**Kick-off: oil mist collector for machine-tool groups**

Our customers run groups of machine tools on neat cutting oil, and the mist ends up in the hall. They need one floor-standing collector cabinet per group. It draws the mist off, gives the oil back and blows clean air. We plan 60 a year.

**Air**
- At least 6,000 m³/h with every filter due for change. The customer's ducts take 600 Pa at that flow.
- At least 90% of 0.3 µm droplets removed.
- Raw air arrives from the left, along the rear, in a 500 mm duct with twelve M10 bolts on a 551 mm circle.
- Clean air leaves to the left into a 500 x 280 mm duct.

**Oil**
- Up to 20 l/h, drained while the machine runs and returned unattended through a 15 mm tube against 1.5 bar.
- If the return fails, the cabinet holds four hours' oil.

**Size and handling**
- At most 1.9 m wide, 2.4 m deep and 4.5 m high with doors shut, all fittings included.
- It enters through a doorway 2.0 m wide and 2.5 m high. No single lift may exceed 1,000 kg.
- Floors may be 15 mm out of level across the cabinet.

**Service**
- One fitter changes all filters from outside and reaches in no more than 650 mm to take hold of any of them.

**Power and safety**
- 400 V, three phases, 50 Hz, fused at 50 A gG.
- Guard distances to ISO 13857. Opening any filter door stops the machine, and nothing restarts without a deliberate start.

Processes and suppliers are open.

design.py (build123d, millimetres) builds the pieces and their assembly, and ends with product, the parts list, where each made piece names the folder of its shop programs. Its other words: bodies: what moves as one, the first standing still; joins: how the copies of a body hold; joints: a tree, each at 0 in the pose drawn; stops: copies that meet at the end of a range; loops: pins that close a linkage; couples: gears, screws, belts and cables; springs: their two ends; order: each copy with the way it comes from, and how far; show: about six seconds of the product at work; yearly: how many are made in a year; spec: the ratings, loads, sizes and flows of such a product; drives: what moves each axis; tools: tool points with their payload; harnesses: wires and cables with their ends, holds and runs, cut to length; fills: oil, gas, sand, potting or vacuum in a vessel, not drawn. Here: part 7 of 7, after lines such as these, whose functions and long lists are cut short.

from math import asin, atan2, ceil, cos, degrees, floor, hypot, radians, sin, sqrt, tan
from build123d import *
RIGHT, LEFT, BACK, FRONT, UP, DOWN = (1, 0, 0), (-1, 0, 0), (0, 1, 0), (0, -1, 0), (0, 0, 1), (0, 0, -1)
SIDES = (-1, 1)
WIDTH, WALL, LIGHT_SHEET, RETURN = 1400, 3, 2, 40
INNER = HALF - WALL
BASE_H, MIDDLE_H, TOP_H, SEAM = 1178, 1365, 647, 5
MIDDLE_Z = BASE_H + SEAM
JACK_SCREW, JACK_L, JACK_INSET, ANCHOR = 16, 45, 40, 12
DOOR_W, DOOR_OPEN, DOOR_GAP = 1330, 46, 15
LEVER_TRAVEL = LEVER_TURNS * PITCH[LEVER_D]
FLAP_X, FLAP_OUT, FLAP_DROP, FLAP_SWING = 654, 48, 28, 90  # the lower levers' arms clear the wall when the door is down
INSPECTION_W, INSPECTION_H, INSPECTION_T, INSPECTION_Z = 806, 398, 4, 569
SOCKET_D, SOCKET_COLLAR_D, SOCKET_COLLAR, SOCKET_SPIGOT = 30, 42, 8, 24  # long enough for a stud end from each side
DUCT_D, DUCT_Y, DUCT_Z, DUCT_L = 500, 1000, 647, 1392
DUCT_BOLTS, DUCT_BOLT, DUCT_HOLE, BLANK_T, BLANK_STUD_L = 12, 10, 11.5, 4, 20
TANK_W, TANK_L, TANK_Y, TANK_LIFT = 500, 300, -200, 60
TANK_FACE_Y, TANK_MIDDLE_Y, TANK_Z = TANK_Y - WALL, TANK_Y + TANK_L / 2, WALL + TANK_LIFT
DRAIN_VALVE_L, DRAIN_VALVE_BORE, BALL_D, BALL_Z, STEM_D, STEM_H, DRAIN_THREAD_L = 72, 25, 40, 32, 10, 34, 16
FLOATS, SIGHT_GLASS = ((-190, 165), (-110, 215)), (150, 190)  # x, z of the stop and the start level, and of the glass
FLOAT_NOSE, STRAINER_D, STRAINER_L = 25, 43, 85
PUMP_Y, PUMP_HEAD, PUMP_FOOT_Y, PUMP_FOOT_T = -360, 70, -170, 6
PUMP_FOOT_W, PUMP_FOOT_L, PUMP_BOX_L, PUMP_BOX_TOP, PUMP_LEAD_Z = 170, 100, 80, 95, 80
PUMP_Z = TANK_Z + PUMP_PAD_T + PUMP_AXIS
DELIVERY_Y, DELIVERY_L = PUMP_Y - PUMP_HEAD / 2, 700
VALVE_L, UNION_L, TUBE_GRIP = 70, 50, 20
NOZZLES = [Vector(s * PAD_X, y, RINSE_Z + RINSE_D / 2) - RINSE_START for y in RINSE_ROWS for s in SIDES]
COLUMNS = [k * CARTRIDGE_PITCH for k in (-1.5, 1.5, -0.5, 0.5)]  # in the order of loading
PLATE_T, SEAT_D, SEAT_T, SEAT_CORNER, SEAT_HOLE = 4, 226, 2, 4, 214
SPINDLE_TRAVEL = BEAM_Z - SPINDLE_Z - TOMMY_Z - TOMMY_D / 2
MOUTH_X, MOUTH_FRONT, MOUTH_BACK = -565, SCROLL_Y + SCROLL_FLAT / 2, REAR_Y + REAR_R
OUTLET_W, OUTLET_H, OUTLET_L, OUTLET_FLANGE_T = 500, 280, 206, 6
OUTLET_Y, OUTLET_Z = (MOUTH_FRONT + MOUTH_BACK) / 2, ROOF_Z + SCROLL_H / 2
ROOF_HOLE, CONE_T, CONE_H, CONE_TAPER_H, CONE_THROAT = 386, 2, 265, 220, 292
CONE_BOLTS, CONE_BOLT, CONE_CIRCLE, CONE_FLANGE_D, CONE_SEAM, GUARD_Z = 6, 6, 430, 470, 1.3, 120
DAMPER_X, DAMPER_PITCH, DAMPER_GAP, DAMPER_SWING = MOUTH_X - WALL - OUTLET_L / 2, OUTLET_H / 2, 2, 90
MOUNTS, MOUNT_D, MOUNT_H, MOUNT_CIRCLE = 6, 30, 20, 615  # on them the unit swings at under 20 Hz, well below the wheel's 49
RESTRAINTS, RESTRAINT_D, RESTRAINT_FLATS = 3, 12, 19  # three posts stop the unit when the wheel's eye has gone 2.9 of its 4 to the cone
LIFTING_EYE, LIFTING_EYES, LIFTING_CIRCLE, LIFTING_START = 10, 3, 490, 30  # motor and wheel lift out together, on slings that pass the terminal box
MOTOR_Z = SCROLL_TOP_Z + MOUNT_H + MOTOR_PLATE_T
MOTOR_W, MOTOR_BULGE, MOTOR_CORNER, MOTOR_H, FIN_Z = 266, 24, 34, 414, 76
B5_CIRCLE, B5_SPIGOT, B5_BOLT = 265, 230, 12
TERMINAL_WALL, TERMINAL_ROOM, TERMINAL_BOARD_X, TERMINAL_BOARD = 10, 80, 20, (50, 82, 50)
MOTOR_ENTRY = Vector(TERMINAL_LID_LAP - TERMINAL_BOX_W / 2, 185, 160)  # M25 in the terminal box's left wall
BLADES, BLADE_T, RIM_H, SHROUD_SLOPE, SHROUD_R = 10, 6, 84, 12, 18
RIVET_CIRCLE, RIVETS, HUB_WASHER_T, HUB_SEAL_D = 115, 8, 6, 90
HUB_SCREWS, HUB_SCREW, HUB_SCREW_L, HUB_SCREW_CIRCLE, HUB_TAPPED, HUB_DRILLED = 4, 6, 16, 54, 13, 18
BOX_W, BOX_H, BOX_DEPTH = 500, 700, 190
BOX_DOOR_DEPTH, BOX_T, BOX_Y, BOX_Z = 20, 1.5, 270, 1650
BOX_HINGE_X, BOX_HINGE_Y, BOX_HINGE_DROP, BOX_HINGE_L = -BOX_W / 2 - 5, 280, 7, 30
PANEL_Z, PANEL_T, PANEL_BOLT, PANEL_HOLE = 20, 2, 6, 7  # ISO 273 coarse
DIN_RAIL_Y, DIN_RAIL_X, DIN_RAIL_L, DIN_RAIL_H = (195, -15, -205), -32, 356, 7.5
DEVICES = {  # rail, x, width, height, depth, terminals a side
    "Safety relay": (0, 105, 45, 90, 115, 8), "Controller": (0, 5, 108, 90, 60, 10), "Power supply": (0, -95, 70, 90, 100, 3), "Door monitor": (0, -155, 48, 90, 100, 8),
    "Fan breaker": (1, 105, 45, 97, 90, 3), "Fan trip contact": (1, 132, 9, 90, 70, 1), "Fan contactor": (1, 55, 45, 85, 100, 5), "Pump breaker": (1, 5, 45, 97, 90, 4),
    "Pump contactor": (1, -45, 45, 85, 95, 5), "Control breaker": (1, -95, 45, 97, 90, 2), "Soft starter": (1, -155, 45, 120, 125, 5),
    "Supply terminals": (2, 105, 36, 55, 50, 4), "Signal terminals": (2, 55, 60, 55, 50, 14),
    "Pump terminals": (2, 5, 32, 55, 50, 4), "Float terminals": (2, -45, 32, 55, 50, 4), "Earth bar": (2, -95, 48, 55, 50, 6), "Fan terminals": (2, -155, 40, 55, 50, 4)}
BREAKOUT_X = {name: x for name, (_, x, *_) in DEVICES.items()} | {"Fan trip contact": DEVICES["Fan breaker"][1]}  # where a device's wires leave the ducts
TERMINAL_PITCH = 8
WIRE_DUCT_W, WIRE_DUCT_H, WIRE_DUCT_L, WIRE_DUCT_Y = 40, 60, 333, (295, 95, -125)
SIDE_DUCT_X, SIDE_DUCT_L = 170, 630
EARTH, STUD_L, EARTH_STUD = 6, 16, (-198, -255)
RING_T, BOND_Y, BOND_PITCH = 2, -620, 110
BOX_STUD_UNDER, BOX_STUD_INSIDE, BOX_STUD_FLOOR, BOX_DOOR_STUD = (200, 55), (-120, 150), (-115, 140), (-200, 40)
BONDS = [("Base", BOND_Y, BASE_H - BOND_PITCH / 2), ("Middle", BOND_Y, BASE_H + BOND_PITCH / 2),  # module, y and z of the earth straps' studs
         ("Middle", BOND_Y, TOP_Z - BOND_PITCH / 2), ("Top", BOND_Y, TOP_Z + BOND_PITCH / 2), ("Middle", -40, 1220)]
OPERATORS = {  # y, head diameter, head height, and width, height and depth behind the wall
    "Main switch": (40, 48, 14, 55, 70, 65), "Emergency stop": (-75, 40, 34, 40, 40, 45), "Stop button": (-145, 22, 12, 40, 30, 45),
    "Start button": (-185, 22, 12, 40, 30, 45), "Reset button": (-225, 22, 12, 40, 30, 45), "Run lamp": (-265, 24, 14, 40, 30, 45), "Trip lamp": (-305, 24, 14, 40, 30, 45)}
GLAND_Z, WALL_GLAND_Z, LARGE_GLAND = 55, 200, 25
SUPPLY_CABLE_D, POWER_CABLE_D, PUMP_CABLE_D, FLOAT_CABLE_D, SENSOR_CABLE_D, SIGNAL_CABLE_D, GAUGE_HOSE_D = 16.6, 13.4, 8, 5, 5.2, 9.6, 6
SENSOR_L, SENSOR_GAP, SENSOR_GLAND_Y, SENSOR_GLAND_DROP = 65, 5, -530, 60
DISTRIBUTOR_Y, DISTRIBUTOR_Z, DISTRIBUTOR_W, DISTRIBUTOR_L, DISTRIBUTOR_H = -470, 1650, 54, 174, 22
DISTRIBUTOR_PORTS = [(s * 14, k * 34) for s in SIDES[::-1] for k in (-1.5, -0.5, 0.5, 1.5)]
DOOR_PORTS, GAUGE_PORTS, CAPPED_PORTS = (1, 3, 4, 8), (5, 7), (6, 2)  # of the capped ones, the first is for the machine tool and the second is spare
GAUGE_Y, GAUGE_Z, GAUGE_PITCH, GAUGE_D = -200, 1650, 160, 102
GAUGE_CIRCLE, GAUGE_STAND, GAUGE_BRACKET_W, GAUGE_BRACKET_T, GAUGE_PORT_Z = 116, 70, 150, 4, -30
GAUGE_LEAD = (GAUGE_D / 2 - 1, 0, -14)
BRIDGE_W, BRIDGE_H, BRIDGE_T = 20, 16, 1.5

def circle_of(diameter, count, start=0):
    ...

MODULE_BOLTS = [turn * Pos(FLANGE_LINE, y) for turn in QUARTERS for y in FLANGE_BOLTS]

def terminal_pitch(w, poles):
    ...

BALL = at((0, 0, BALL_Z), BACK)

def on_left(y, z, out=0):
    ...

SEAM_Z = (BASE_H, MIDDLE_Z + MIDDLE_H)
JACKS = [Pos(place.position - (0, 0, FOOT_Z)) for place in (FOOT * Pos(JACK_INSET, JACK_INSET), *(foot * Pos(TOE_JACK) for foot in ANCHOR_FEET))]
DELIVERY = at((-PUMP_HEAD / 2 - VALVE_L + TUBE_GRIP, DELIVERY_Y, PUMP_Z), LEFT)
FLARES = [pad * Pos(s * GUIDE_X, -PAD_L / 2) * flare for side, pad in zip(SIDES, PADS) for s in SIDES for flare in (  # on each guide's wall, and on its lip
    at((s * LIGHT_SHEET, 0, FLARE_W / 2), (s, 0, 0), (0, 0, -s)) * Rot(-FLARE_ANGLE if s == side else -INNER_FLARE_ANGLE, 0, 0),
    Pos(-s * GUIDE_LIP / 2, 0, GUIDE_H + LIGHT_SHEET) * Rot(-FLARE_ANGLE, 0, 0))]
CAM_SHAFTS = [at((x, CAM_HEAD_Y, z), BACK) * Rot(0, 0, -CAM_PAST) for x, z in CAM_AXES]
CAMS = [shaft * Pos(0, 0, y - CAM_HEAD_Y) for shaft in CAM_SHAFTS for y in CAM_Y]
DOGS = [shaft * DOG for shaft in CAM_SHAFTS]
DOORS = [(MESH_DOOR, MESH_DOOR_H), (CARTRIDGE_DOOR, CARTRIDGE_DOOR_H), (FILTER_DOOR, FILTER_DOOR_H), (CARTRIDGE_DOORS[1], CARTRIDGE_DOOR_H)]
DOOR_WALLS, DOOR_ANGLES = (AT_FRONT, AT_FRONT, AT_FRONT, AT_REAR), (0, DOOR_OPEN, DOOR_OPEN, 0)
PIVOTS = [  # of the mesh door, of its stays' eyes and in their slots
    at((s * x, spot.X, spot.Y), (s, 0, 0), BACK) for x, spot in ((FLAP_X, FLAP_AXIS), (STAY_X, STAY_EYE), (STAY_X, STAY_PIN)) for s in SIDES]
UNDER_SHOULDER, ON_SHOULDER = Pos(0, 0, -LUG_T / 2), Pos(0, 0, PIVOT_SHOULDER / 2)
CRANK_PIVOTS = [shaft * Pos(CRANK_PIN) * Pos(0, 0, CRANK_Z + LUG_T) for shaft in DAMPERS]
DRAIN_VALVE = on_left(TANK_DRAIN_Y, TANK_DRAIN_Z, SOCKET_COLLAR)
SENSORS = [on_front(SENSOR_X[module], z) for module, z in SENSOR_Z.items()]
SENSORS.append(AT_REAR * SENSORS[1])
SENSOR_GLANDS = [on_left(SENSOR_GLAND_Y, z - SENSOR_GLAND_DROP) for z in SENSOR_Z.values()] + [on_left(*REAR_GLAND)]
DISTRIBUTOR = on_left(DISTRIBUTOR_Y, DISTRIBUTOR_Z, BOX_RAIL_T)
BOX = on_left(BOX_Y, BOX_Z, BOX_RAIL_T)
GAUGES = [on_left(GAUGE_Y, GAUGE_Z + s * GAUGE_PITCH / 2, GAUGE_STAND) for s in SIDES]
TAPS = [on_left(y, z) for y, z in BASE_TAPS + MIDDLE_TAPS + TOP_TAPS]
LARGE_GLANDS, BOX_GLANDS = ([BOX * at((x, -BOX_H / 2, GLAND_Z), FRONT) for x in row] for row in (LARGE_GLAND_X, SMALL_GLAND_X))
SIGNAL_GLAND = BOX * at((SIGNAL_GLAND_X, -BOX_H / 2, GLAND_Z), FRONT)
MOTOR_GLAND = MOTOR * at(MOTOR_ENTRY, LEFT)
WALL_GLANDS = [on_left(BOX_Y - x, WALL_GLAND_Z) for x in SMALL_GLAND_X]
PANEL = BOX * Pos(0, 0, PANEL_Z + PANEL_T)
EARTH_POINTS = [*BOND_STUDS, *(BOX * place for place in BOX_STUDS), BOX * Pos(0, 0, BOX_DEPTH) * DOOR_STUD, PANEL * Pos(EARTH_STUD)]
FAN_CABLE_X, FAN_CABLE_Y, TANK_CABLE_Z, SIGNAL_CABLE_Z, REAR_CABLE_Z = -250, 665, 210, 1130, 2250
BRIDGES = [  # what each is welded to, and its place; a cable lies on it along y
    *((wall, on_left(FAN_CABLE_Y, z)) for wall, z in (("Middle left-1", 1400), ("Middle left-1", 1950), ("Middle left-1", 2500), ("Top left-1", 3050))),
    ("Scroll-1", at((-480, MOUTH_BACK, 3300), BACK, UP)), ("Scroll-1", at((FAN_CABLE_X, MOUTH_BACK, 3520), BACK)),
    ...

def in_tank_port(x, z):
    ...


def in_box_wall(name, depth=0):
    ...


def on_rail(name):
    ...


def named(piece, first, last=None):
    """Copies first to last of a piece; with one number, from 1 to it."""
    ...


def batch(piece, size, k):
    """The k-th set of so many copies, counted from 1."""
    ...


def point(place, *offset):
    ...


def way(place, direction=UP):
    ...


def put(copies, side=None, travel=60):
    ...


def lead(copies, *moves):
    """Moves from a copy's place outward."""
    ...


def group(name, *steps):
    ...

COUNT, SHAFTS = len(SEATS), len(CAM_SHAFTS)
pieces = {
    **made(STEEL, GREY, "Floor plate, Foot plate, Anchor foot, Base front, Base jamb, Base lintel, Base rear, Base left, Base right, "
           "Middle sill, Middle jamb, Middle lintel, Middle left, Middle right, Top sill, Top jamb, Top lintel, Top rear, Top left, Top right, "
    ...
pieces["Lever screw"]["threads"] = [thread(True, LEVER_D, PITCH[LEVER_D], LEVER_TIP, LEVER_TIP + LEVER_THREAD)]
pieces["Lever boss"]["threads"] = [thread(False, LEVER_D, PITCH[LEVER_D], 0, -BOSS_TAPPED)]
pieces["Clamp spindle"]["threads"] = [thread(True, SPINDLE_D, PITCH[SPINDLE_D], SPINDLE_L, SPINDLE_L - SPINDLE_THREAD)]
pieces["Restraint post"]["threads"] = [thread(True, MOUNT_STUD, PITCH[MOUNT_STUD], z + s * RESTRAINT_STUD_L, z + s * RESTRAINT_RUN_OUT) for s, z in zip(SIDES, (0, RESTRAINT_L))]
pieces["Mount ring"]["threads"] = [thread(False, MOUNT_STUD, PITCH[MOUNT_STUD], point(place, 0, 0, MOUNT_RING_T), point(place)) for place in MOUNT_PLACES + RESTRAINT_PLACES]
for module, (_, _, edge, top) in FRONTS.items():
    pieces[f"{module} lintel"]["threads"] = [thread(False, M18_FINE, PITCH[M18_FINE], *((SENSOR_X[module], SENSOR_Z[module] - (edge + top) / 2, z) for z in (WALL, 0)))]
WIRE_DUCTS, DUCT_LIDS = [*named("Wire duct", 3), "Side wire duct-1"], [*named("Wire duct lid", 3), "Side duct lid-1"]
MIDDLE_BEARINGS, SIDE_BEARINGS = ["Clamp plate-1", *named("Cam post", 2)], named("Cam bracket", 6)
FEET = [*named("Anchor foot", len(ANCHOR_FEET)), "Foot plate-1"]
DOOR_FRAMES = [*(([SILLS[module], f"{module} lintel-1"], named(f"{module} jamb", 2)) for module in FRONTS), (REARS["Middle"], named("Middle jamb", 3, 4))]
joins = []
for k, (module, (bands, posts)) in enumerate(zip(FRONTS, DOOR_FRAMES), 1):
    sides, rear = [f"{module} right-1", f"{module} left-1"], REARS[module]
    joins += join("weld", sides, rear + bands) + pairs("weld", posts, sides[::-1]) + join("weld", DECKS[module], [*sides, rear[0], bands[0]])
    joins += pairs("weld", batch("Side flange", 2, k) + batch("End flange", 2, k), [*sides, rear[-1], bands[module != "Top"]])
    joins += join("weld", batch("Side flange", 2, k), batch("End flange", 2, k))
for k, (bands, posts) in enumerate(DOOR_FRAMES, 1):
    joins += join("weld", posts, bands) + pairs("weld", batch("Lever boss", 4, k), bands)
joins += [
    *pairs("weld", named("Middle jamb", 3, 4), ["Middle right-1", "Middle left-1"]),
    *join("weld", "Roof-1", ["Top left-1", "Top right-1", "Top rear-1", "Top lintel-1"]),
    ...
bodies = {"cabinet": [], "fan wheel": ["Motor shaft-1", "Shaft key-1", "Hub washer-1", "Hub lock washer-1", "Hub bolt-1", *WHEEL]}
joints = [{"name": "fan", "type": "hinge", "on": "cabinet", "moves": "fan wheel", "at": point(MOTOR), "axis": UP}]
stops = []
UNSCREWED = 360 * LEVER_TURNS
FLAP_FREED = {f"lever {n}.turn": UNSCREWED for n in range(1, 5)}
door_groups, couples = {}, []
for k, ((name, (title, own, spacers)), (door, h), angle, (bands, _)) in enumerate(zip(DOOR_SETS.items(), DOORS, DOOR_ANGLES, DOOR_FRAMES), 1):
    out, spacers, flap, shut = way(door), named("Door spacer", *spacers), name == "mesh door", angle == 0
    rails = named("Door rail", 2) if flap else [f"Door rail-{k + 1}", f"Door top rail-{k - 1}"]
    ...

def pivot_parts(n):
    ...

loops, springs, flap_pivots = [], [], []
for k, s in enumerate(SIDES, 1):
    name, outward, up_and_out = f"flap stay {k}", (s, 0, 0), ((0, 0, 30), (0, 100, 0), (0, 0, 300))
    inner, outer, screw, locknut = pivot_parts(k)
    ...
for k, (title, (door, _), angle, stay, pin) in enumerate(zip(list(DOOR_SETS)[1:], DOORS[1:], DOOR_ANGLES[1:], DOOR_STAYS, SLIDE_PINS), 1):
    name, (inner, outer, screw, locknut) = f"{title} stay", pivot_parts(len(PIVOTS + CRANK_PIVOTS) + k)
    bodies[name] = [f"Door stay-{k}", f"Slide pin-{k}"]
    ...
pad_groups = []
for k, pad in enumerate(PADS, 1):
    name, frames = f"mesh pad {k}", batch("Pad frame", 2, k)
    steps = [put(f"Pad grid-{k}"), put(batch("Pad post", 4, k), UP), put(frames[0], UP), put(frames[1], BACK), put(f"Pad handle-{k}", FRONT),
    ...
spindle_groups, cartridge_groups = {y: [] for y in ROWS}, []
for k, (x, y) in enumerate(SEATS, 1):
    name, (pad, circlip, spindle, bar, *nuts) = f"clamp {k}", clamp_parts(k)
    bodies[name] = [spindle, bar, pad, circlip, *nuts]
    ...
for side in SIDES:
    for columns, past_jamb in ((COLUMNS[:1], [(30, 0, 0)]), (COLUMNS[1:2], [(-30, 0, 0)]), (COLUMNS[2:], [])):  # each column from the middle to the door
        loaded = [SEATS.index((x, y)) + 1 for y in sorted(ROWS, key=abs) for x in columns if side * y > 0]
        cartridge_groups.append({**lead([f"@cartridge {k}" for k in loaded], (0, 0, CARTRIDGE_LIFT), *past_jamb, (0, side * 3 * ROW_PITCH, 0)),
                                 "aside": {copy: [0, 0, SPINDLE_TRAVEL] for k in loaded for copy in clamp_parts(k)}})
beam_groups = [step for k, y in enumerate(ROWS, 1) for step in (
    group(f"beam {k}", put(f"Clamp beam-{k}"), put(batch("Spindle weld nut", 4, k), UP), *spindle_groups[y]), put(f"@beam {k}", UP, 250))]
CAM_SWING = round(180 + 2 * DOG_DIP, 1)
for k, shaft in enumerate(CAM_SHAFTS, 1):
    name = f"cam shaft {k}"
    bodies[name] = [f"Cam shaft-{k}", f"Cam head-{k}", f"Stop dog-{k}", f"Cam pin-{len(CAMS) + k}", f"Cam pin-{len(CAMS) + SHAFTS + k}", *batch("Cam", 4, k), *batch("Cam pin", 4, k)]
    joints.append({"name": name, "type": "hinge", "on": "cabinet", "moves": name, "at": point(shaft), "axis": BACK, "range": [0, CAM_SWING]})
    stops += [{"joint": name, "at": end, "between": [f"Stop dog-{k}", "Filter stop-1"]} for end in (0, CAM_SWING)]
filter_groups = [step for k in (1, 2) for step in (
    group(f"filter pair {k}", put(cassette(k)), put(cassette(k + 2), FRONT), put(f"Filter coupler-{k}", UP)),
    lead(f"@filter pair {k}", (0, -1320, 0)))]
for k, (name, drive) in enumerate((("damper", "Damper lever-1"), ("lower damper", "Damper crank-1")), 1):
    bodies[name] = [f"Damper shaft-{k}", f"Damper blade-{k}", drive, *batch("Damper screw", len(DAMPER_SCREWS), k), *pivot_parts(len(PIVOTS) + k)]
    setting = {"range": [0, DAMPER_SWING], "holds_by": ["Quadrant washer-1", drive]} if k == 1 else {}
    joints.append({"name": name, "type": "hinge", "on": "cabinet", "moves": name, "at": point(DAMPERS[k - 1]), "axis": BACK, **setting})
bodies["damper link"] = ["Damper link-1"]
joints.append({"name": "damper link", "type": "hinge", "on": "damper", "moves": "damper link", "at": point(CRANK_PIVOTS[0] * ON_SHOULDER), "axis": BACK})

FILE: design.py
loops.append({"between": ["damper link", "lower damper"], "at": point(CRANK_PIVOTS[1] * ON_SHOULDER), "axis": BACK})
stops += [{"joint": "damper", "at": end, "between": ["Damper lever-1", "Quadrant bolt-1"]} for end in (0, DAMPER_SWING)]
inner, outer, screws, locknuts = zip(*(pivot_parts(len(PIVOTS) + k) for k in (1, 2)))
damper_steps = [
    put(named("Damper bush", 4)[::2], FRONT), put(named("Damper bush", 4)[1::2], BACK),
    group("damper drive",
          group("upper shaft", put("Damper shaft-1"), put("Damper lever-1", BACK)), put("@upper shaft"),
          put(inner[0], BACK), put("Damper link-1", BACK), put(outer, BACK), put(screws, BACK), put(inner[1], FRONT),
          group("lower shaft", put("Damper shaft-2"), put("Damper crank-1", BACK)), put("@lower shaft", FRONT), put(locknuts, FRONT)),
    put("@damper drive", BACK, OUTLET_W + 60), put(named("Damper blade", 2), LEFT, OUTLET_L), lead(named("Damper screw", 6), (0, 0, 20), (-OUTLET_L, 0, 0)),
    put("Quadrant washer-1", BACK), put("Quadrant bolt-1", BACK)]

bodies["drain valve"] = ["Drain valve ball-1"]
joints.append({"name": "drain valve", "type": "hinge", "on": "cabinet", "moves": "drain valve", "at": point(DRAIN_VALVE * BALL), "axis": UP, "range": [0, 90]})  # between stops of its own

bodies["control box door"] = ["Control box door-1", "Earth lock washer-9", "Earth nut-9"]
joints.append({"name": "control box door", "type": "hinge", "on": "cabinet", "moves": "control box door",
               "at": point(BOX, BOX_HINGE_X, 0, BOX_DEPTH - BOX_HINGE_DROP), "axis": DOWN, "range": [0, 120], "lifts_off": True})  # its quarter-turn lock holds it shut


def bridges_on(wall):
    return [f"Cable bridge-{k}" for k, (copy, _) in enumerate(BRIDGES, 1) if copy == wall]


def left_wall(module):
    """Its bonding studs are pressed in before it is welded."""
    name, studs = f"{module.lower()} left", [f"Bonding stud-{k}" for k, bond in enumerate(BONDS, 1) if bond[0] == module]
    return [group(name, put(f"{module} left-1"), put(studs, RIGHT)), put(f"@{name}", LEFT, 100)]


def door_wall(name, k, *steps):
    """Sill, jambs and lintel of the k-th door, welded flat with what they carry."""
    ((low, high), posts), out, inward = DOOR_FRAMES[k - 1], way(DOOR_WALLS[k - 1], FRONT), way(DOOR_WALLS[k - 1], BACK)
    hinges = [put(batch("Hinge lug", 2, k - 1), out), put([*batch("Hinge pin", 2, k - 1), f"Stay bracket-{k - 1}"], out)] if k > 1 else []
    return [group(name, put(low), put(posts, UP), put(high, UP), put(batch("Lever boss", 4, k) + bridges_on(high), inward), *hinges, *steps), put(f"@{name}", out)]


def flange_frame(k, side, *steps):
    return [group(f"flange frame {k}", put(batch("Side flange", 2, k)), put(batch("End flange", 2, k), UP), *steps), put(f"@flange frame {k}", side)]


def module_bolts(k):
    """Both joints are bolted from inside the cartridge chamber, before the cartridges go in."""
    lift, onward = ((0, 0, 100), [(0, 0, MIDDLE_H)]) if k == 1 else ((0, 0, -36), [(0, 0, -300), (0, -WIDTH, 0)])
    return [lead(copy, lift, way(place, (-100, 0, 0)), *onward) for piece in ("Module washer", "Module bolt") for copy, place in zip(batch(piece, 16, k), MODULE_BOLTS)]


def door_sensor(k):
    """Its nut and that of its gland go in through the door opening."""
    wall = DOOR_WALLS[k - 1]
    out = way(wall, (0, -300, 0))
    return [put(f"Door sensor-{k}", way(wall, FRONT), 80), lead(f"Sensor nut-{k}", way(wall, (0, SENSOR_L, 0)), (0, 0, -65), out),
            put(f"Sensor gland-{k}", LEFT), lead(f"Small gland nut-{4 + k}", (30, 0, 0), way(wall, (0, -70, 0)), (220, 0, 0), out)]


base_weldment = group(
    "base", put("Floor plate-1"),
    group("tank", put("Tank trough-1"), put("Tank front-1", FRONT), put("Tank rear-1", BACK), put(named("Weld socket", 4), FRONT),
          put(["Tank drain pipe-1", *bridges_on("Tank trough-1")], LEFT), put("Drain socket-1", LEFT)),
    put("@tank", UP), put(["Pump stand-1", *FEET], UP), put("Pump pad-1", UP), put("Base right-1", RIGHT),
    group("base rear", put("Base rear-1"), put(named("Pump cover bar", 3, 4), FRONT)), put("@base rear", BACK, 100),
    put("Sump floor-1", UP, 900), put(["Downpipe-1", "Gutter pipe-1"], UP, BASE_H),
    group("mesh deck", put("Mesh deck-1"), put(named("Pad guide", 4), UP), put(["Pad stop-1", *named("Stay post", 2)], UP, 120),
          put(named("Guide flare", len(FLARES)), FRONT), put("Spring post-3", LEFT), put("Spring post-4", RIGHT),
          put(["Inlet baffle-1", *named("Pipe hanger", 2)], DOWN), put("Rinse pipe-1", DOWN, 300), put("Rinse pipe cap-1", DOWN, 300),
          put(named("Small socket", 5, 8), UP, 300)),
    put("@mesh deck", UP, 1100), *left_wall("Base"), put(["Weld socket-5", "Small socket-1", *bridges_on("Base left-1")], LEFT),
    *door_wall("base front", 1, put(["Inspection frame-1", *named("Pump cover bar", 2)], BACK), put([*named("Flap lug", 2), "Weld socket-6"], FRONT)),
    *flange_frame(1, UP, put(batch("Flange weld nut", 16, 1) + batch("Sling weld nut", 4, 1), DOWN), put(batch("Guide pin", 2, 1), UP)),
    put(["Neck floor-1", "Neck roof-1"], BACK),
    group("manifold", put("Manifold-1"), put("Neck cheek-1", LEFT, 350), put("Neck cheek-2", RIGHT, 350), put("Duct flange-1", LEFT), put("Duct flange-2", RIGHT)),
    put("@manifold", BACK, 320), put("Tread-1", UP))
middle_weldment = group(
    "cartridge module", put("Cartridge plate-1"), put([*named("Deck rib", 3), "Drain stub-1"], DOWN), put(named("Cartridge seat", COUNT), UP),
    *left_wall("Middle"), put("Middle right-1", RIGHT), put(batch("Wall angle", 2, 1), LEFT), put(batch("Wall angle", 2, 2), RIGHT),
    *door_wall("middle rear", 4), put(named("Beam ledge", 2), UP, 150),
    *door_wall("middle front", 2), *flange_frame(2, UP, put(batch("Sling weld nut", 4, 2), DOWN), put(batch("Guide pin", 2, 2), UP)),
    put([*named("Box rail", 2), "Gauge bracket-1", "Distributor pad-1", *named("Small socket", 2, 3), *bridges_on("Middle left-1")], LEFT))
top_weldment = group(
    "filter module", put("Filter deck-1"), put("Deck rib-4", DOWN), put(MIDDLE_BEARINGS + SIDE_BEARINGS, UP), put(named("Cross rib", 2), DOWN),
    put("Filter stop-1", BACK), put(named("Filter rail", 4), FRONT, 1320),
    *left_wall("Top"), put("Top right-1", RIGHT), put("Top rear-1", BACK), *door_wall("top front", 3),
    *flange_frame(3, DOWN, put(batch("Flange weld nut", 16, 2), UP)), put([*named("Weld socket", 7, 8), "Small socket-4", *bridges_on("Top left-1")], LEFT),
    group("roof", put("Roof-1"), put(named("Roof rib", 2), DOWN), put("Scroll-1", UP), put("Mouth cheek-1", LEFT), put("Outlet grille-1", LEFT),
          group("scroll cover", put("Scroll cover-1"), put(["Mount ring-1", *named("Sling boss", 3)], DOWN), put("Guard collar-1", UP)), put("@scroll cover", UP),
          put("Lower outlet-1", LEFT), put("Upper outlet-1", UP), put("Outlet flange-1", LEFT), put(["Left gusset-1", "Right gusset-1", "Rear gusset-1"], UP, 450),
          put(["Quadrant boss-1", *bridges_on("Scroll-1")], BACK), put(bridges_on("Scroll cover-1"), UP)),
    put("@roof", UP))
top_module = group(  # on trestles, where the pins are pressed in from below, through the deck's windows
    "top module", top_weldment, put("@filter module"), lead("Pressure bar-1", (0, 0, 90), (0, -1320, 0)),
    lead(named("Cam", len(CAMS)) + named("Stop dog", SHAFTS), (0, 0, 90), (0, -1320, 0)), put(named("Cam shaft", SHAFTS), FRONT, 1320), put(named("Cam head", SHAFTS), FRONT),
    *(put([*batch("Cam pin", 4, k), f"Cam pin-{len(CAMS) + k}"], way(shaft, LEFT if k == 1 else RIGHT), 80) for k, shaft in enumerate(CAM_SHAFTS, 1)),
    *(put(f"Cam pin-{len(CAMS) + SHAFTS + k}", way(dog, RIGHT), 30) for k, dog in enumerate(DOGS, 1)))
fan_unit = group(
    "fan unit", put("Motor plate-1"), put("Hub seal-1", DOWN), put(named("Lifting eye", LIFTING_EYES), UP), put(["Motor case-1", "Motor shaft-1"], UP, 100),
    *(lead(f"Motor {piece}-{k}", (0, 0, 35), way(place, (150, 0, 0))) for piece in ("washer", "bolt") for k, place in enumerate(circle_of(B5_CIRCLE, 4, 45), 1)),
    lead("Shaft key-1", (6, 0, 0), (0, 0, -90)),
    group("wheel", put("Backplate-1"), put(named("Fan blade", BLADES), DOWN), put("Shroud-1", DOWN), put("Fan hub-1", UP), put(named("Hub rivet", RIVETS), UP),
          put("Hub washer-1", DOWN, 140), put(named("Hub screw", HUB_SCREWS), DOWN, 160)),
    put("@wheel", DOWN, 100), put("Hub lock washer-1", DOWN, 140), put("Hub bolt-1", DOWN, 170))
jack_groups = [*(group(f"jack {k}", put(f"Jack bolt-{k}"), put(f"Jack nut-{k}", DOWN)) for k in range(1, len(JACKS) + 1)),
               lead("@jack 1", (0, 0, 100), (JACK_INSET - INNER, 0, 0), (0, -160, 0)),  # through the pump port
               put([f"@jack {k}" for k in range(2, len(JACKS) + 1)], UP)]

order = [
    base_weldment, put("@base"),
    *jack_groups, lead("Suction strainer-1", (0, 32, 0), (0, 0, INSPECTION_Z - PUMP_Z), (0, -750, 0)),
    put([*named("Float switch", 2), "Sight glass-1", "Hose tail-1"], FRONT, 700), put("Suction hose-1", FRONT, 600), put(named("Suction clip", 2)[::-1], FRONT, 600),
    group("pump", put("Return pump-1"), put("Hose tail-2", BACK), put("Check valve-1", LEFT)),
    lead("@pump", (0, -30, 0), (0, 0, 10), (0, -500, 0)), *(lead(named(piece, 4), (0, 0, 60), (0, -400, 0)) for piece in ("Pump lock washer", "Pump bolt")),
    put("Delivery tube-1", LEFT, 700), put("Tube fitting-1", LEFT, 120), put(["Drain valve-1", "Drain valve ball-1"], LEFT), put(["Delivery union-1", "Drain plug-1"], LEFT),
    put(named("Rinse nozzle", len(NOZZLES)), UP, 500), put(["Rinse coupling-1", "Tag plate-1"], FRONT),
    *door_sensor(1), *pad_groups, put("Mesh door seal-1", FRONT), *door_groups["mesh door"], *flap_pivots,
    put("Inspection gasket-1", FRONT), put("Inspection cover-1", FRONT), put(named("Inspection washer", 24), FRONT), put(named("Inspection bolt", 24), FRONT),
    group("blank", put("Blanking plate-1"), put(named("Blank stud", DUCT_BOLTS), LEFT), put("Duct gasket-1", LEFT)), put("@blank", RIGHT),
    lead(named("Blank nut", 6), (-30, 0, 0), (0, 0, 500)), lead(named("Blank nut", 7, 12), (-30, 0, 0), (0, 0, -300), (100, 0, 0)),
    put("Drain hose-1", UP, 250), put(named("Hose clip", 2), UP, 250),  # pushed down while the next module is set on, then drawn up and clipped through the mesh door
    put(named("Module gasket", 4)[::2], UP), put(named("Module gasket", 4)[1::2], UP), put(batch("Module spacer", 16, 1), UP),
    middle_weldment, put("@cartridge module", UP, 150),
    *module_bolts(1), *beam_groups, put(named("Beam washer", 8), UP, 120), put(named("Beam bolt", 8), UP, 120),
    put(named("Module gasket", 5, 8)[::2], UP), put(named("Module gasket", 5, 8)[1::2], UP), put(batch("Module spacer", 16, 2), UP),
    top_module, put("@top module", UP),
    *module_bolts(2), *door_sensor(2), *door_sensor(3), *door_sensor(4), *cartridge_groups,
    put(named("Restraint post", RESTRAINTS), UP),
    group("inlet cone", put("Inlet cone-1"), put("Inlet guard-1", DOWN, 140), put("Cone flange-1", UP, CONE_H)), put("@inlet cone", UP, 480),
    *(put(named(f"Cone {piece}", CONE_BOLTS), UP, 450) for piece in ("washer", "bolt")),  # tightened while a gauge on the posts centres the throat
    put(["Fan seal-1", *named("Rubber mount", MOUNTS)], UP), fan_unit, put("@fan unit", UP, 250),
    put(named("Mount washer", MOUNTS), UP), put(named("Mount nut", MOUNTS), UP),
    *(put(named(f"Restraint {piece}", RESTRAINTS), UP) for piece in ("washer", "nut")), *damper_steps,
    *filter_groups,
    put([*named("Pressure tap", 4), *named("Test plug", 2), *named("Pressure gauge", 2), "Distributor-1"], LEFT),
    put([*named("Gauge screw", 6), *named("Distributor screw", 2), *named("Socket cap", 2)], LEFT),
    group("mounting plate", put("Mounting plate-1"), put(["Earth stud-1", *named("Rail nut", 6)], RIGHT), put(named("DIN rail", 3) + WIRE_DUCTS, LEFT),
          put(named("Rail screw", 6), LEFT, 80), *(put(f"{name}-1", LEFT, 80) for name in DEVICES)),
    put("Control box-1", LEFT), put(named("Box bolt", 4), LEFT, 220), put("@mounting plate", LEFT, 220), put(named("Mounting plate bolt", 4), LEFT, 220),
    put(named("Yellow disc", 2), FRONT), put([f"{name}-1" for name in OPERATORS], FRONT), lead([f"{name} block-1" for name in OPERATORS], (0, 15, 0), (-120, 0, 0)),
    put(["Supply gland-1", "Power gland-1", "Pump gland-1", *named("Float gland", 2), "Signal gland-1"], DOWN), put(["Power gland-2", "Pump gland-2", *named("Float gland", 3, 4)], LEFT),
    lead(named("Large gland nut", 2) + named("Small gland nut", 4), (0, 0, 12), (-180, 0, 0)), lead(named("Small gland nut", 9, 11), (20, 0, 0), (0, 0, 40), (450, 0, 0), (0, 500, 0)),
    *(step for piece in ("Earth lock washer", "Earth nut") for step in (
        put([*named(piece, 5), f"{piece}-10"], LEFT, 220), put(f"{piece}-6", DOWN), lead(f"{piece}-7", (0, -20, 0), (-80, 0, 0)), lead(f"{piece}-8", (0, 0, 20), (-80, 0, 0)))),
    put(DUCT_LIDS, LEFT, 220),
    group("control box door", put("Control box door-1"), put("Earth lock washer-9", RIGHT), put("Earth nut-9", RIGHT)),
    lead("@control box door", (0, 0, 30), (-60, 0, 0)),
    *(put(batch(piece, count, k), side) for k, side in enumerate((FRONT, BACK), 1) for piece, count in (("Pump cover", 1), ("Pump cover washer", 4), ("Pump cover bolt", 4))),
    put(["Cartridge door seal-1", "Filter door seal-1"], FRONT), put("Cartridge door seal-2", BACK),
    *door_groups["cartridge door"], *door_groups["filter door"], *door_groups["rear door"],
]

# Supplies and loads
#   400 V 3~ 50 Hz from the hall, fused 50 A gG: 4x10 cable, supply terminals, main switch
#   Fan motor 11 kW, 20.5 A, and 100 A for the 9 s of its start: fan breaker, fan contactor, soft starter, fan terminals, 4x6 cable
#   Return pump 180 W, 0.6 A: pump breaker, pump contactor, pump terminals, 4x1.5 cable
#   24 V DC 2.5 A: control breaker, power supply; it feeds safety relay, door monitor, controller, soft starter, sensors, coils and lamps, and its 0 V is earthed
#   Emergency stop: two channels to the safety relay
#   Safety relay: a contact each cuts the fan contactor's coil, the soft starter's run input and the pump contactor's coil, and the fourth reports to the controller;
#     it closes again only when the reset button is pressed and let go, through the mirror contacts of both contactors
#   Door sensors, one a door: a 4x0.34 cable each, distributor, 14x0.5 cable, signal terminals, door monitor, whose contacts lie in both channels of the emergency stop
#   Controller inputs: stop and start button, lower and upper float switch (a 2x0.5 cable each), the breakers' trip contacts, the safety relay;
#     through the distributor, the gauges' limit contacts (a 2x0.5 cable each) and the machine tool's start contact (the capped socket)
#   Controller outputs: fan contactor and soft starter, each ahead of its safety contact; pump contactor, from the upper float down to the lower;
#     trip lamp, which flashes when a filter is spent or the upper float stays up
#   The controller heeds the floats and the machine tool only after the start button; that latch drops with the safety relay or the supply,
#     so neither a released emergency stop, a shut door nor the reset starts a motor
#   The soft starter's own run contact feeds the run lamp and the run signal to the machine tool, and nothing else
#   Earth bar, one wire to a clamp: supply, mounting plate, enclosure, both motors, power supply and 0 V;
#     straps from the enclosure to its door and to the cabinet, and over both module joints

WIRED_AFTER = "Small gland nut-11"
WIRE_Z = GLAND_Z - PANEL_Z - PANEL_T  # of the terminals and looms, above the mounting plate


def terminals(name, side, x=0):
    """The screw terminals on top of (1) or under (-1) a rail device."""
    place, (_, _, w, h, _, poles) = on_rail(name), DEVICES[name]
    return {"on": f"{name}-1", "by": "ferrule", "at": point(place, x, side * h / 2, WIRE_Z - DIN_RAIL_H),
            "out": way(place, (0, side, 0)), "row": way(place, RIGHT), "pitch": terminal_pitch(w, poles)}


def ringed(copy, n, out):
    """A ring terminal under the n-th earth nut."""
    return {"on": copy, "by": f"ring M{EARTH}", "at": point(EARTH_POINTS[n - 1]), "out": out, "row": way(EARTH_POINTS[n - 1])}


def gripped(gland, place):
    return {"by": gland, "at": point(place, 0, 0, 10), "along": way(place)}

def tied(k, d, x=0):
    place = BRIDGES[k - 1][1]
    return {"tie": f"Cable bridge-{k}", "at": point(place, x, 0, BRIDGE_H + d / 2 + 0.5), "along": way(place, BACK)}


def run(*stations):
    """Ends, holds and the points between them, with the free length before each next end or hold."""
    route = []
    names = [s for s in stations if isinstance(s, str)]
    for station in stations:
        route.append(station)
        if isinstance(station, str) and station != names[-1]:
            route.append(CUT_LENGTHS.get(f"{station} {names[names.index(station) + 1]}", 0))
    return route


def cable(name, kind, d, ends, holds, route, cores=None):
    first, last = ends
    return {"name": name, "after": WIRED_AFTER, "ends": ends, "holds": holds, "runs": [run(first, *route, last)],
            "cables": [{"kind": kind, "d": d, "from": first, "to": last, **({"cores": cores} if cores else {})}]}


def strap(name, ends, *route):
    first, last = ends
    return {"name": name, "after": WIRED_AFTER, "ends": ends, "runs": [run(first, *route, last)], "wires": [["PE", f"{first}.1", f"{last}.1", "6 mm2 green-yellow flex"]]}


def three_phase(nets, amps):
    return [[net, str(k), str(k), colour, amps * (k < 4)] for k, (net, colour) in enumerate(zip((*nets, "PE"), ("brown", "black", "grey", "green-yellow")), 1)]


CUT_LENGTHS = {
    "mains gs": 90, "gs x1b": 123,
    "x2b gf": 123, "gf t1": 560, "t1 t2": 552, "t2 t3": 552, "t3 t4": 552, "t4 t5": 470, "t5 t6": 380, "t6 t7": 350, "t7 gm": 470, "gm m1": 135,
    "tap1 t13": 345, "t13 gauge1": 295, "tap2 gauge2": 260, "tap3 gauge3": 260, "tap4 t16": 295, "t16 t15": 402, "t15 t14": 402, "t14 gauge4": 335,
    "at_a1in a1in": 53, "at_a2in a2in": 53, "at_a1out a1out": 53, "at_a1out q1in": 59, "at_k1in k1in": 66, "at_a2out a2out": 53, "at_a2out q2in": 59,
    "at_k2in k2in": 66, "at_g1out g1out": 53, "at_g1out f1in": 59, "at_q0 q0": 100, "at_s0 s0": 95, "at_s1 s1": 95, "at_s2 s2": 95, "at_s3 s3": 95,
    "at_h1 h1": 95, "at_h1 h2": 140, "at_q1out q1out": 59, "at_q1out x1": 50, "at_k1out k1out": 66, "at_q2out q2out": 59, "at_q2out x3": 50, "at_k2out k2out": 66,
    "at_k2out x4": 50, "at_f1out f1out": 59, "at_f1out xe": 50, "at_u1out u1out": 47, "at_u1out x2": 50, "at_u1out pe": 185,
    "at_g1in g1in": 53, "at_g1in a3in": 120, "at_a3out a3out": 53, "at_a3out u1in": 47, "at_k1out x6": 50, "at_a1out q3in": 72, "at_q1out q3out": 72,
    "x3b gp1": 130, "gp1 p8": 270, "p8 p9": 320, "p9 p10": 320, "p10 gp2": 285, "gp2 p11": 590, "p11 p12": 185, "p12 m2": 560,
    "e1 e2": 195, "e3 e4": 195, "e5 e6": 150, "e7 e9": 185, "xeb e8": 150,
    "x4b ga1": 130, "ga1 a8": 265, "a8 a9": 320, "a9 a10": 320, "a10 ga2": 270, "ga2 a11": 635, "a11 a12": 185, "a12 float1": 245,
    "x5b gb1": 140, "gb1 b8": 270, "b8 b9": 320, "b9 b10": 320, "b10 gb2": 275, "gb2 b11": 675, "b11 b12": 185, "b12 float2": 325,
    "door1 gc": 200, "gc c20": 395, "c20 port1": 270,
    "door2 d23": 190, "d23 d24": 425, "d24 d25": 425, "d25 gd": 340, "gd d18": 210, "d18 d19": 370, "d19 port3": 305,
    "door3 e26": 190, "e26 e27": 425, "e27 e28": 425, "e28 ge": 340, "ge e17": 340, "e17 e18": 480, "e18 e19": 370, "e19 port4": 270,
    "door4 gr": 255, "gr r29": 395, "r29 r30": 465, "r30 r19": 475, "r19 port8": 270,
    "limit1 port5": 240, "limit2 port7": 250, "x6b gx": 130, "gx s22": 270, "s22 s21": 330, "s21 s20": 365, "s20 trunk": 188,
}

TAGS = {"a1": "Safety relay", "a2": "Controller", "g1": "Power supply", "a3": "Door monitor", "q1": "Fan breaker", "q3": "Fan trip contact", "k1": "Fan contactor",
        "q2": "Pump breaker", "k2": "Pump contactor", "f1": "Control breaker", "u1": "Soft starter"}
STRIPS = {"x1": "Supply terminals", "x2": "Fan terminals", "x3": "Pump terminals", "x4": "Float terminals", "x6": "Signal terminals", "xe": "Earth bar"}
BUTTON_TAGS = {"s0": "Emergency stop", "s1": "Stop button", "s2": "Start button", "s3": "Reset button", "h1": "Run lamp", "h2": "Trip lamp"}
panel = {"name": "Panel", "after": WIRED_AFTER, "ends": {}, "holds": {}, "runs": []}


def in_duct(x, y):
    return point(PANEL, x, y, WIRE_Z)


def loom(duct, start, along, branches, lead_in=()):
    """A trunk in a duct, with a breakout at (x, y) for each set of ends; a single last end needs none."""
    for k, (x, y, ends) in enumerate(branches, 1):
        if k == len(branches) and len(ends) == 1:
            panel["runs"].append(run(start, in_duct(x, y), *ends))
            return
        node = f"at_{ends[0]}"
        panel["holds"][node] = {"at": in_duct(x, y), "along": along}
        panel["runs"] += [{"via": run(start, *lead_in, node), "in": "Side wire duct-1" if lead_in else duct}, *(run(node, end) for end in ends)]
        start, lead_in = node, ()


breakouts = [{} for _ in WIRE_DUCT_Y]  # in each duct, the ends that leave it at each x
for tag, name, side in [*((tag + end, name, side) for tag, name in TAGS.items() for end, side in (("in", 1), ("out", -1))), *((tag, name, 1) for tag, name in STRIPS.items())]:
    panel["ends"][tag] = terminals(name, side)
    breakouts[DEVICES[name][0] + (side < 0)].setdefault(BREAKOUT_X[name], []).append(tag)
for tag, name in {"q0": "Main switch", **BUTTON_TAGS}.items():
    panel["ends"][tag] = {"on": f"{name} block-1", "by": "ferrule", "at": point(in_box_wall(name, BOX_T + OPERATORS[name][5])), "out": BACK, "row": UP, "pitch": 10}
panel["ends"]["pe"] = ringed("Earth stud-1", 10, UP)
breakouts[-1][EARTH_STUD[0]] = ["pe"]
SIDE_NODES = {"tee3": WIRE_DUCT_Y[2], "at_s0": OPERATORS["Emergency stop"][0], "at_q0": 0, "tee2": WIRE_DUCT_Y[1]}
panel["holds"].update({node: {"at": in_duct(SIDE_DUCT_X, y), "along": UP} for node, y in SIDE_NODES.items()})
panel["runs"] += [{"via": run(*SIDE_NODES), "in": "Side wire duct-1"}, run("at_s0", "s0"), run("at_q0", "q0")]
for duct, y, ends, start, lead_in in zip(WIRE_DUCTS, WIRE_DUCT_Y, breakouts, ("tee2", "tee2", "tee3"), ([in_duct(SIDE_DUCT_X - 5, WIRE_DUCT_Y[0] - 5)], [], [])):
    loom(duct, start, FRONT, [(x, y, ends[x]) for x in sorted(ends, reverse=True)], lead_in)
loom("Side wire duct-1", "tee3", UP, [(SIDE_DUCT_X, OPERATORS[name][0], [tag]) for tag, name in BUTTON_TAGS.items() if tag != "s0"])
DOOR_NETS = [f"DOOR{k}{channel}" for k in range(1, len(DOORS) + 1) for channel in "AB"]
CONTROL_NETS = {  # the pins that each net joins, in turn
    "+24V": "a3in.1 a1in.7 q3in.1 q2in.4 u1in.4 g1out.1 a2out.1 a2in.1 a1in.1 s1.1 s2.1 x4.3 x6.1 x4.1",
    "0V": "a3in.2 a2in.2 a1out.1 g1out.2 u1out.4 k2out.4 k1out.4 x6.2 h1.2 h2.2",
    "S11": "a1in.3 s0.1", "S12": "s0.2 a3in.3", "S13": "a3in.4 a1out.3", "S21": "a1in.4 s0.3", "S22": "s0.4 a3in.5", "S23": "a3in.6 a1out.4",
    "S33": "a1in.5 s3.1", "RESET": "s3.2 k1out.5", "K1OFF": "k1in.5 k2in.5", "S34": "k2out.5 a1out.5",
    **{net: f"x6.{k + 2} a3out.{k}" for k, net in enumerate(DOOR_NETS, 1)}, "FILTER": "x6.11 a2in.9 x6.12", "REMOTE": "x6.13 a2in.10",
    "SAFE": "a1out.7 a2in.8", "STOP": "s1.2 a2in.3", "START": "s2.2 a2in.4", "LOW": "x4.4 a2in.5", "HIGH": "x4.2 a2in.6", "TRIP": "q2out.4 q3out.1 a2in.7",
    "CALL": "a2out.2 a1in.2", "K1": "a1out.2 k1in.4", "RAMP": "a2out.3 a1in.6", "RUN": "a1out.6 u1in.5", "RUNNING": "u1out.5 x6.14 h1.1",
    "EMPTY": "a2out.4 a1in.8", "K2": "a1out.8 k2in.4", "FAULT": "a2out.5 h2.1"}
panel["wires"] = [
    *([net.format(k), f"{a}.{k + skip}", f"{b}.{k}", f"{size} mm2 black 600 V", amps] for k in (1, 2, 3) for net, a, skip, b, size, amps in (
        ("L{}", "x1", 0, "q0", 10, 21.3), ("1L{}", "q0", 3, "q1in", 10, 21.3), ("1L{}", "q1in", 0, "q2in", 6, 0.8), ("2L{}", "q1out", 0, "k1in", 6, 20.5),
        ("5L{}", "k1out", 0, "u1in", 6, 20.5), ("FAN{}", "u1out", 0, "x2", 6, 20.5), ("3L{}", "q2out", 0, "k2in", 1.5, 0.6), ("PUMP{}", "k2out", 0, "x3", 1.5, 0.6))),
    *([net.format(k), f"{a}.{k}", f"{b}.{k}", f"{size} mm2 black 600 V", 0.2] for k in (1, 2) for net, a, b, size in (("1L{}", "q2in", "f1in", 6), ("4L{}", "f1out", "g1in", 1.5))),
    *(["PE", f"xe.{k}", end, f"{size} mm2 green-yellow"] for k, (end, size) in enumerate((("pe.1", 6), ("x2.4", 6), ("x1.4", 10), ("x3.4", 1.5), ("g1in.3", 1.5)), 1)),
    ["0V>PE", "g1out.3", "xe.6", "1.5 mm2 green-yellow"],
    *([net, a, b, "0.5 mm2 blue", 0.5] for net, pins in CONTROL_NETS.items() for a, b in zip(pins.split(), pins.split()[1:])),
]


def down_the_base(tag, d, x):
    """The ties of a cable on the left wall and along the tank, x off the middle of the bridges."""
    return {f"{tag}{k}": tied(k, d, x) for k in range(8, 13)}


PUMP_ENTRY = [-PUMP_HEAD / 2, PUMP_Y + PUMP_FOOT_Y, PUMP_Z + PUMP_LEAD_Z]
harnesses = [
    panel,
    cable("Supply", "4x10 cable", SUPPLY_CABLE_D,
          {"mains": {"by": "open", "at": point(LARGE_GLANDS[0], 0, 0, 100), "out": UP}, "x1b": terminals("Supply terminals", -1)},
          {"gs": gripped("Supply gland-1", LARGE_GLANDS[0])}, ["gs"], three_phase(("L1", "L2", "L3"), 21.3)),
    cable("Fan motor", "4x6 cable", POWER_CABLE_D,
          {"x2b": terminals("Fan terminals", -1), "m1": {"on": "Motor case-1", "by": "lead", "at": point(MOTOR_GLAND, 0, 0, MOTOR_ENTRY.X - TERMINAL_BOARD_X), "out": LEFT, "row": UP, "pitch": 18}},
          {"gf": gripped("Power gland-1", LARGE_GLANDS[1]), **{f"t{k}": tied(k, POWER_CABLE_D) for k in range(1, 8)}, "gm": gripped("Power gland-2", MOTOR_GLAND)},
          ["gf", [-750, 540, 1130], "t1", "t2", "t3", "t4", [-690, 665, 3270], "t5", [FAN_CABLE_X - 60, 673, 3360], "t6", [FAN_CABLE_X, 630, 3680], "t7",
           [FAN_CABLE_X, 260, 3750], "gm"], three_phase(("FAN1", "FAN2", "FAN3"), 20.5)),
    cable("Pump", "4x1.5 cable", PUMP_CABLE_D,
          {"x3b": terminals("Pump terminals", -1), "m2": {"on": "Return pump-1", "by": "lead", "at": PUMP_ENTRY, "out": LEFT, "row": BACK, "pitch": 3}},
          {"gp1": gripped("Pump gland-1", BOX_GLANDS[0]), "gp2": gripped("Pump gland-2", WALL_GLANDS[0]), **down_the_base("p", PUMP_CABLE_D, 7)},
          ["gp1", "p8", "p9", "p10", point(WALL_GLANDS[0], 0, 50, 75), "gp2", [-340, 200, 205], "p11", "p12", [-200, -490, 214]], three_phase(("PUMP1", "PUMP2", "PUMP3"), 0.6)),
    *(strap(f"Module bond {k}", {f"e{n}": ringed(f"Bonding stud-{n}", n, BACK) for n in (2 * k - 1, 2 * k)}, point(on_left(BOND_Y + 75, z, 10))) for k, z in enumerate(SEAM_Z, 1)),
    strap("Enclosure bond", {"e5": ringed("Bonding stud-5", 5, UP), "e6": ringed("Control box-1", 6, FRONT)}),
    strap("Enclosure earth", {"xeb": terminals("Earth bar", -1, BOX_STUD_FLOOR[0] - DEVICES["Earth bar"][1]), "e8": ringed("Control box-1", 8, RIGHT)}),
    strap("Door bond", {"e7": ringed("Control box-1", 7, UP), "e9": ringed("Control box door-1", 9, DOWN)}, point(BOX, -190, -40, 165)),
]
for k, ((x, z), level) in enumerate(zip(FLOATS, ("LOW", "HIGH")), 1):
    tag, shift = "ab"[k - 1], 6 * (1 - k)
    harnesses.append(cable(
        f"Float {k}", "2x0.5 cable", FLOAT_CABLE_D,
        {f"x{3 + k}b": terminals("Float terminals", -1, TERMINAL_PITCH * SIDES[k % 2]),
         f"float{k}": {"on": f"Float switch-{k}", "by": "lead", "at": point(in_tank_port(x, z), 0, 0, FLOAT_NOSE), "out": FRONT, "row": RIGHT, "pitch": 2}},
        {f"g{tag}1": gripped(f"Float gland-{k}", BOX_GLANDS[k]), f"g{tag}2": gripped(f"Float gland-{k + 2}", WALL_GLANDS[k]), **down_the_base(tag, FLOAT_CABLE_D, shift)},
        [f"g{tag}1", f"{tag}8", f"{tag}9", f"{tag}10", point(WALL_GLANDS[k], 0, 45, 65), f"g{tag}2", [-330, 200 + 35 * k, 198 + shift], f"{tag}11", f"{tag}12",
         [(x - TANK_W / 2) / 2 - 10, TANK_Y - 65 - 20 * k, (z + TANK_CABLE_Z) / 2]],
        [[net, str(n), str(n), colour, 0.01] for n, (net, colour) in enumerate((("+24V", "brown"), (level, "white")), 1)]))
for k, (gauge, side, ties) in enumerate(((1, 1, [13]), (1, -1, []), (2, 1, []), (2, -1, [16, 15, 14])), 1):  # each gauge reads across one filter stage, with its plus port upstream
    port = GAUGES[gauge - 1] * Pos(side * GAUGE_D / 2, 0, GAUGE_PORT_Z)
    harnesses.append(cable(
        f"Gauge hose {k}", "PU hose 6x4", GAUGE_HOSE_D,
        {f"tap{k}": {"on": f"Pressure tap-{k}", "by": "fitting", "at": point(TAPS[k - 1], 0, 0, 18), "out": LEFT},
         f"gauge{k}": {"on": f"Pressure gauge-{gauge}", "by": "fitting", "at": point(port), "out": way(port, (side, 0, 0))}},
        {f"t{n}": tied(n, GAUGE_HOSE_D) for n in ties}, [point(TAPS[k - 1], 0, 50 if k < 3 else -50, 65), *(f"t{n}" for n in ties)]))


def plugged(port):
    return {"on": "Distributor-1", "by": "M12 4", "at": point(DISTRIBUTOR, *DISTRIBUTOR_PORTS[port - 1], DISTRIBUTOR_H), "out": LEFT, "row": UP,
            "keyed": f"marker sleeve {port}", "fitted_in_place": True}


SENSOR_PINS = ((1, "brown"), (3, "blue"), (4, "black"), (2, "white"))  # M12, A-coded: supply, 0 V, first and second output
INNER_TIES, OUTER_TIES = ([], [23, 24, 25], [26, 27, 28], []), ([20], [18, 19], [17, 18, 19], [29, 30, 19])  # the bridges behind the lintel, and those on the left wall
for k, (sensor, gland, inside, ties, shift, socket) in enumerate(zip(SENSORS, SENSOR_GLANDS, INNER_TIES, OUTER_TIES, (7.5, 6, 0, -6), DOOR_PORTS), 1):
    tag, rise, ahead, port = "cder"[k - 1], 1 if k == 1 else -1, -1 if k == 4 else 1, DISTRIBUTOR * Pos(DISTRIBUTOR_PORTS[socket - 1])
    harnesses.append(cable(
        f"Door sensor {k}", "4x0.34 cable", SENSOR_CABLE_D,
        {f"door{k}": {"on": f"Door sensor-{k}", "by": "lead", "at": point(sensor, 0, 0, DOOR_GAP - SENSOR_GAP - SENSOR_L), "out": way(sensor, DOWN), "row": RIGHT, "pitch": 1.5},
         f"port{socket}": plugged(socket)},
        {f"g{tag}": gripped(f"Sensor gland-{k}", gland), **{f"{tag}{n}": tied(n, SENSOR_CABLE_D, shift) for n in inside + ties}},
        [*(f"{tag}{n}" for n in inside), point(gland, ahead * 65, 45, -75), f"g{tag}", point(gland, -ahead * 10, rise * 35, 58), *(f"{tag}{n}" for n in ties),
         point(port, 14 * (k == 2), -rise * 40, 95)],
        [[net, str(pin), str(pin), colour, 0.03] for net, (pin, colour) in zip(("+24V", "0V", *DOOR_NETS[2 * k - 2:2 * k]), SENSOR_PINS)]))
for k, (gauge, port) in enumerate(zip(GAUGES, GAUGE_PORTS), 1):
    harnesses.append(cable(
        f"Gauge contact {k}", "2x0.5 cable", FLOAT_CABLE_D,
        {f"limit{k}": {"on": f"Pressure gauge-{k}", "by": "lead", "at": point(gauge, *GAUGE_LEAD), "out": FRONT, "row": UP, "pitch": 2}, f"port{port}": plugged(port)},
        {}, [point(DISTRIBUTOR * Pos(DISTRIBUTOR_PORTS[port - 1]), -40, 0, 92)], [["+24V", "1", "1", "brown", 0.01], ["FILTER", "2", "4", "black", 0.01]]))
SIGNAL_CORES = zip(("+24V", "0V", *DOOR_NETS, "FILTER", "FILTER", "REMOTE", "RUNNING"),
                   "brown blue white green yellow grey pink red black violet grey-pink red-blue white-green brown-green".split())
harnesses.append(cable(
    "Signals", "14x0.5 cable", SIGNAL_CABLE_D,
    {"x6b": terminals("Signal terminals", -1),
     "trunk": {"on": "Distributor-1", "by": "lead", "at": point(DISTRIBUTOR, 0, -DISTRIBUTOR_L / 2, DISTRIBUTOR_H / 2), "out": DOWN, "row": BACK, "pitch": 1}},
    {"gx": gripped("Signal gland-1", SIGNAL_GLAND), **{f"s{n}": tied(n, SIGNAL_CABLE_D) for n in (22, 21, 20)}}, ["gx", "s22", "s21", "s20"],
    [[net, str(n), str(n), colour, 0.15] for n, (net, colour) in enumerate(SIGNAL_CORES, 1)]))

UPPER_LEVERS = range(5, 13)

product = {
    "name": "Oil mist collector",
    "yearly": 60,
    "pieces": pieces,
    "bodies": bodies,
    "joins": joins,
    "joints": joints,
    "stops": stops,
    "loops": loops,
    "couples": couples,
    "springs": springs,
    "drives": [{"joint": "fan", "by": ["Motor case-1", "Motor shaft-1"], "rated": 35.8, "peak": 100, "speed": 2930 * 6, "brake": False}],
    "tools": [{"on": "Cartridge plate-1", "at": [0, 0, MIDDLE_Z + PLATE_T], "payload_kg": 160}],  # the oil that soaked cartridges hold
    "fills": [{"in": "Tank trough-1", "of": "mineral oil", "litres": 22}],
    "harnesses": harnesses,
    "order": order,
    "show": [
        {"move": {**FLAP_FREED, **{f"lever {n}.slide": LEVER_TRAVEL for n in UPPER_LEVERS}}, "seconds": 0.6},
        {"move": {"mesh door": FLAP_SWING, "cartridge door": 50, "filter door": 50}, "seconds": 0.9},
        {"move": {"mesh pad 2": 400, "clamp 16": 720, "cam shaft 2": CAM_SWING}, "seconds": 0.8},
        {"move": {"mesh pad 2": 0, "clamp 16": 0, "cam shaft 2": 0}, "seconds": 0.8},
        {"move": {"mesh door": 0, "cartridge door": -DOOR_OPEN, "filter door": -DOOR_OPEN}, "seconds": 1.1},
        {"move": {**dict.fromkeys(FLAP_FREED, 0), **{f"lever {n}.{part}": end for n in UPPER_LEVERS for part, end in (("slide", 0), ("turn", -UNSCREWED))}}, "seconds": 0.7},
        {"move": {"fan": 2160, "damper": 50}, "seconds": 1.8, "steady": True},
    ],
    "spec": {
        "size": [None, None, MOTOR_Z + MOTOR_H],
        "grams": 1500000,  # an estimate, without oil
        "volts": 400, "watts": 11200,
        "flows": [{"of": "air", "bar": 0.035, "in": [200 - DUCT_L / 2, DUCT_Y, DUCT_Z], "out": [MOUTH_X - OUTLET_L / 2, OUTLET_Y, OUTLET_Z]},  # a suction
                  {"of": "oil", "bar": 2, "in": [0, TANK_FACE_Y + SOCKET_SPIGOT, PUMP_Z], "out": point(DELIVERY, 0, 0, DELIVERY_L + UNION_L - TUBE_GRIP - 2)},
                  {"of": "oil", "bar": 0.02, "in": point(DRAIN_VALVE, 0, 0, 2 - DRAIN_THREAD_L), "out": point(DRAIN_VALVE, 0, 0, DRAIN_VALVE_L - DRAIN_THREAD_L - WALL),
                   "open": {"drain valve": 90}, "shut": {"drain valve": 0}}],
        "work": [{"drive": "clamp 16", "by": "hand", "out": "clamp 16", "travel": SPINDLE_TRAVEL, "newtons": 450}],
        "loads": [{"joint": "fan", "newton_metres": 36}, {"on": "Cartridge plate-1", "newtons": 450 * COUNT, "way": DOWN},
                  {"on": "Clamp beam-4", "newtons": 450 * len(COLUMNS), "way": UP}, {"on": "Tread-1", "newtons": 1500, "way": DOWN}],
        "mates": [["Motor plate-1", "IEC 132 B5 bell"], ["Fan hub-1", "keyed hub 38"], ["Drain socket-1", "G1 port"]],
    },
}
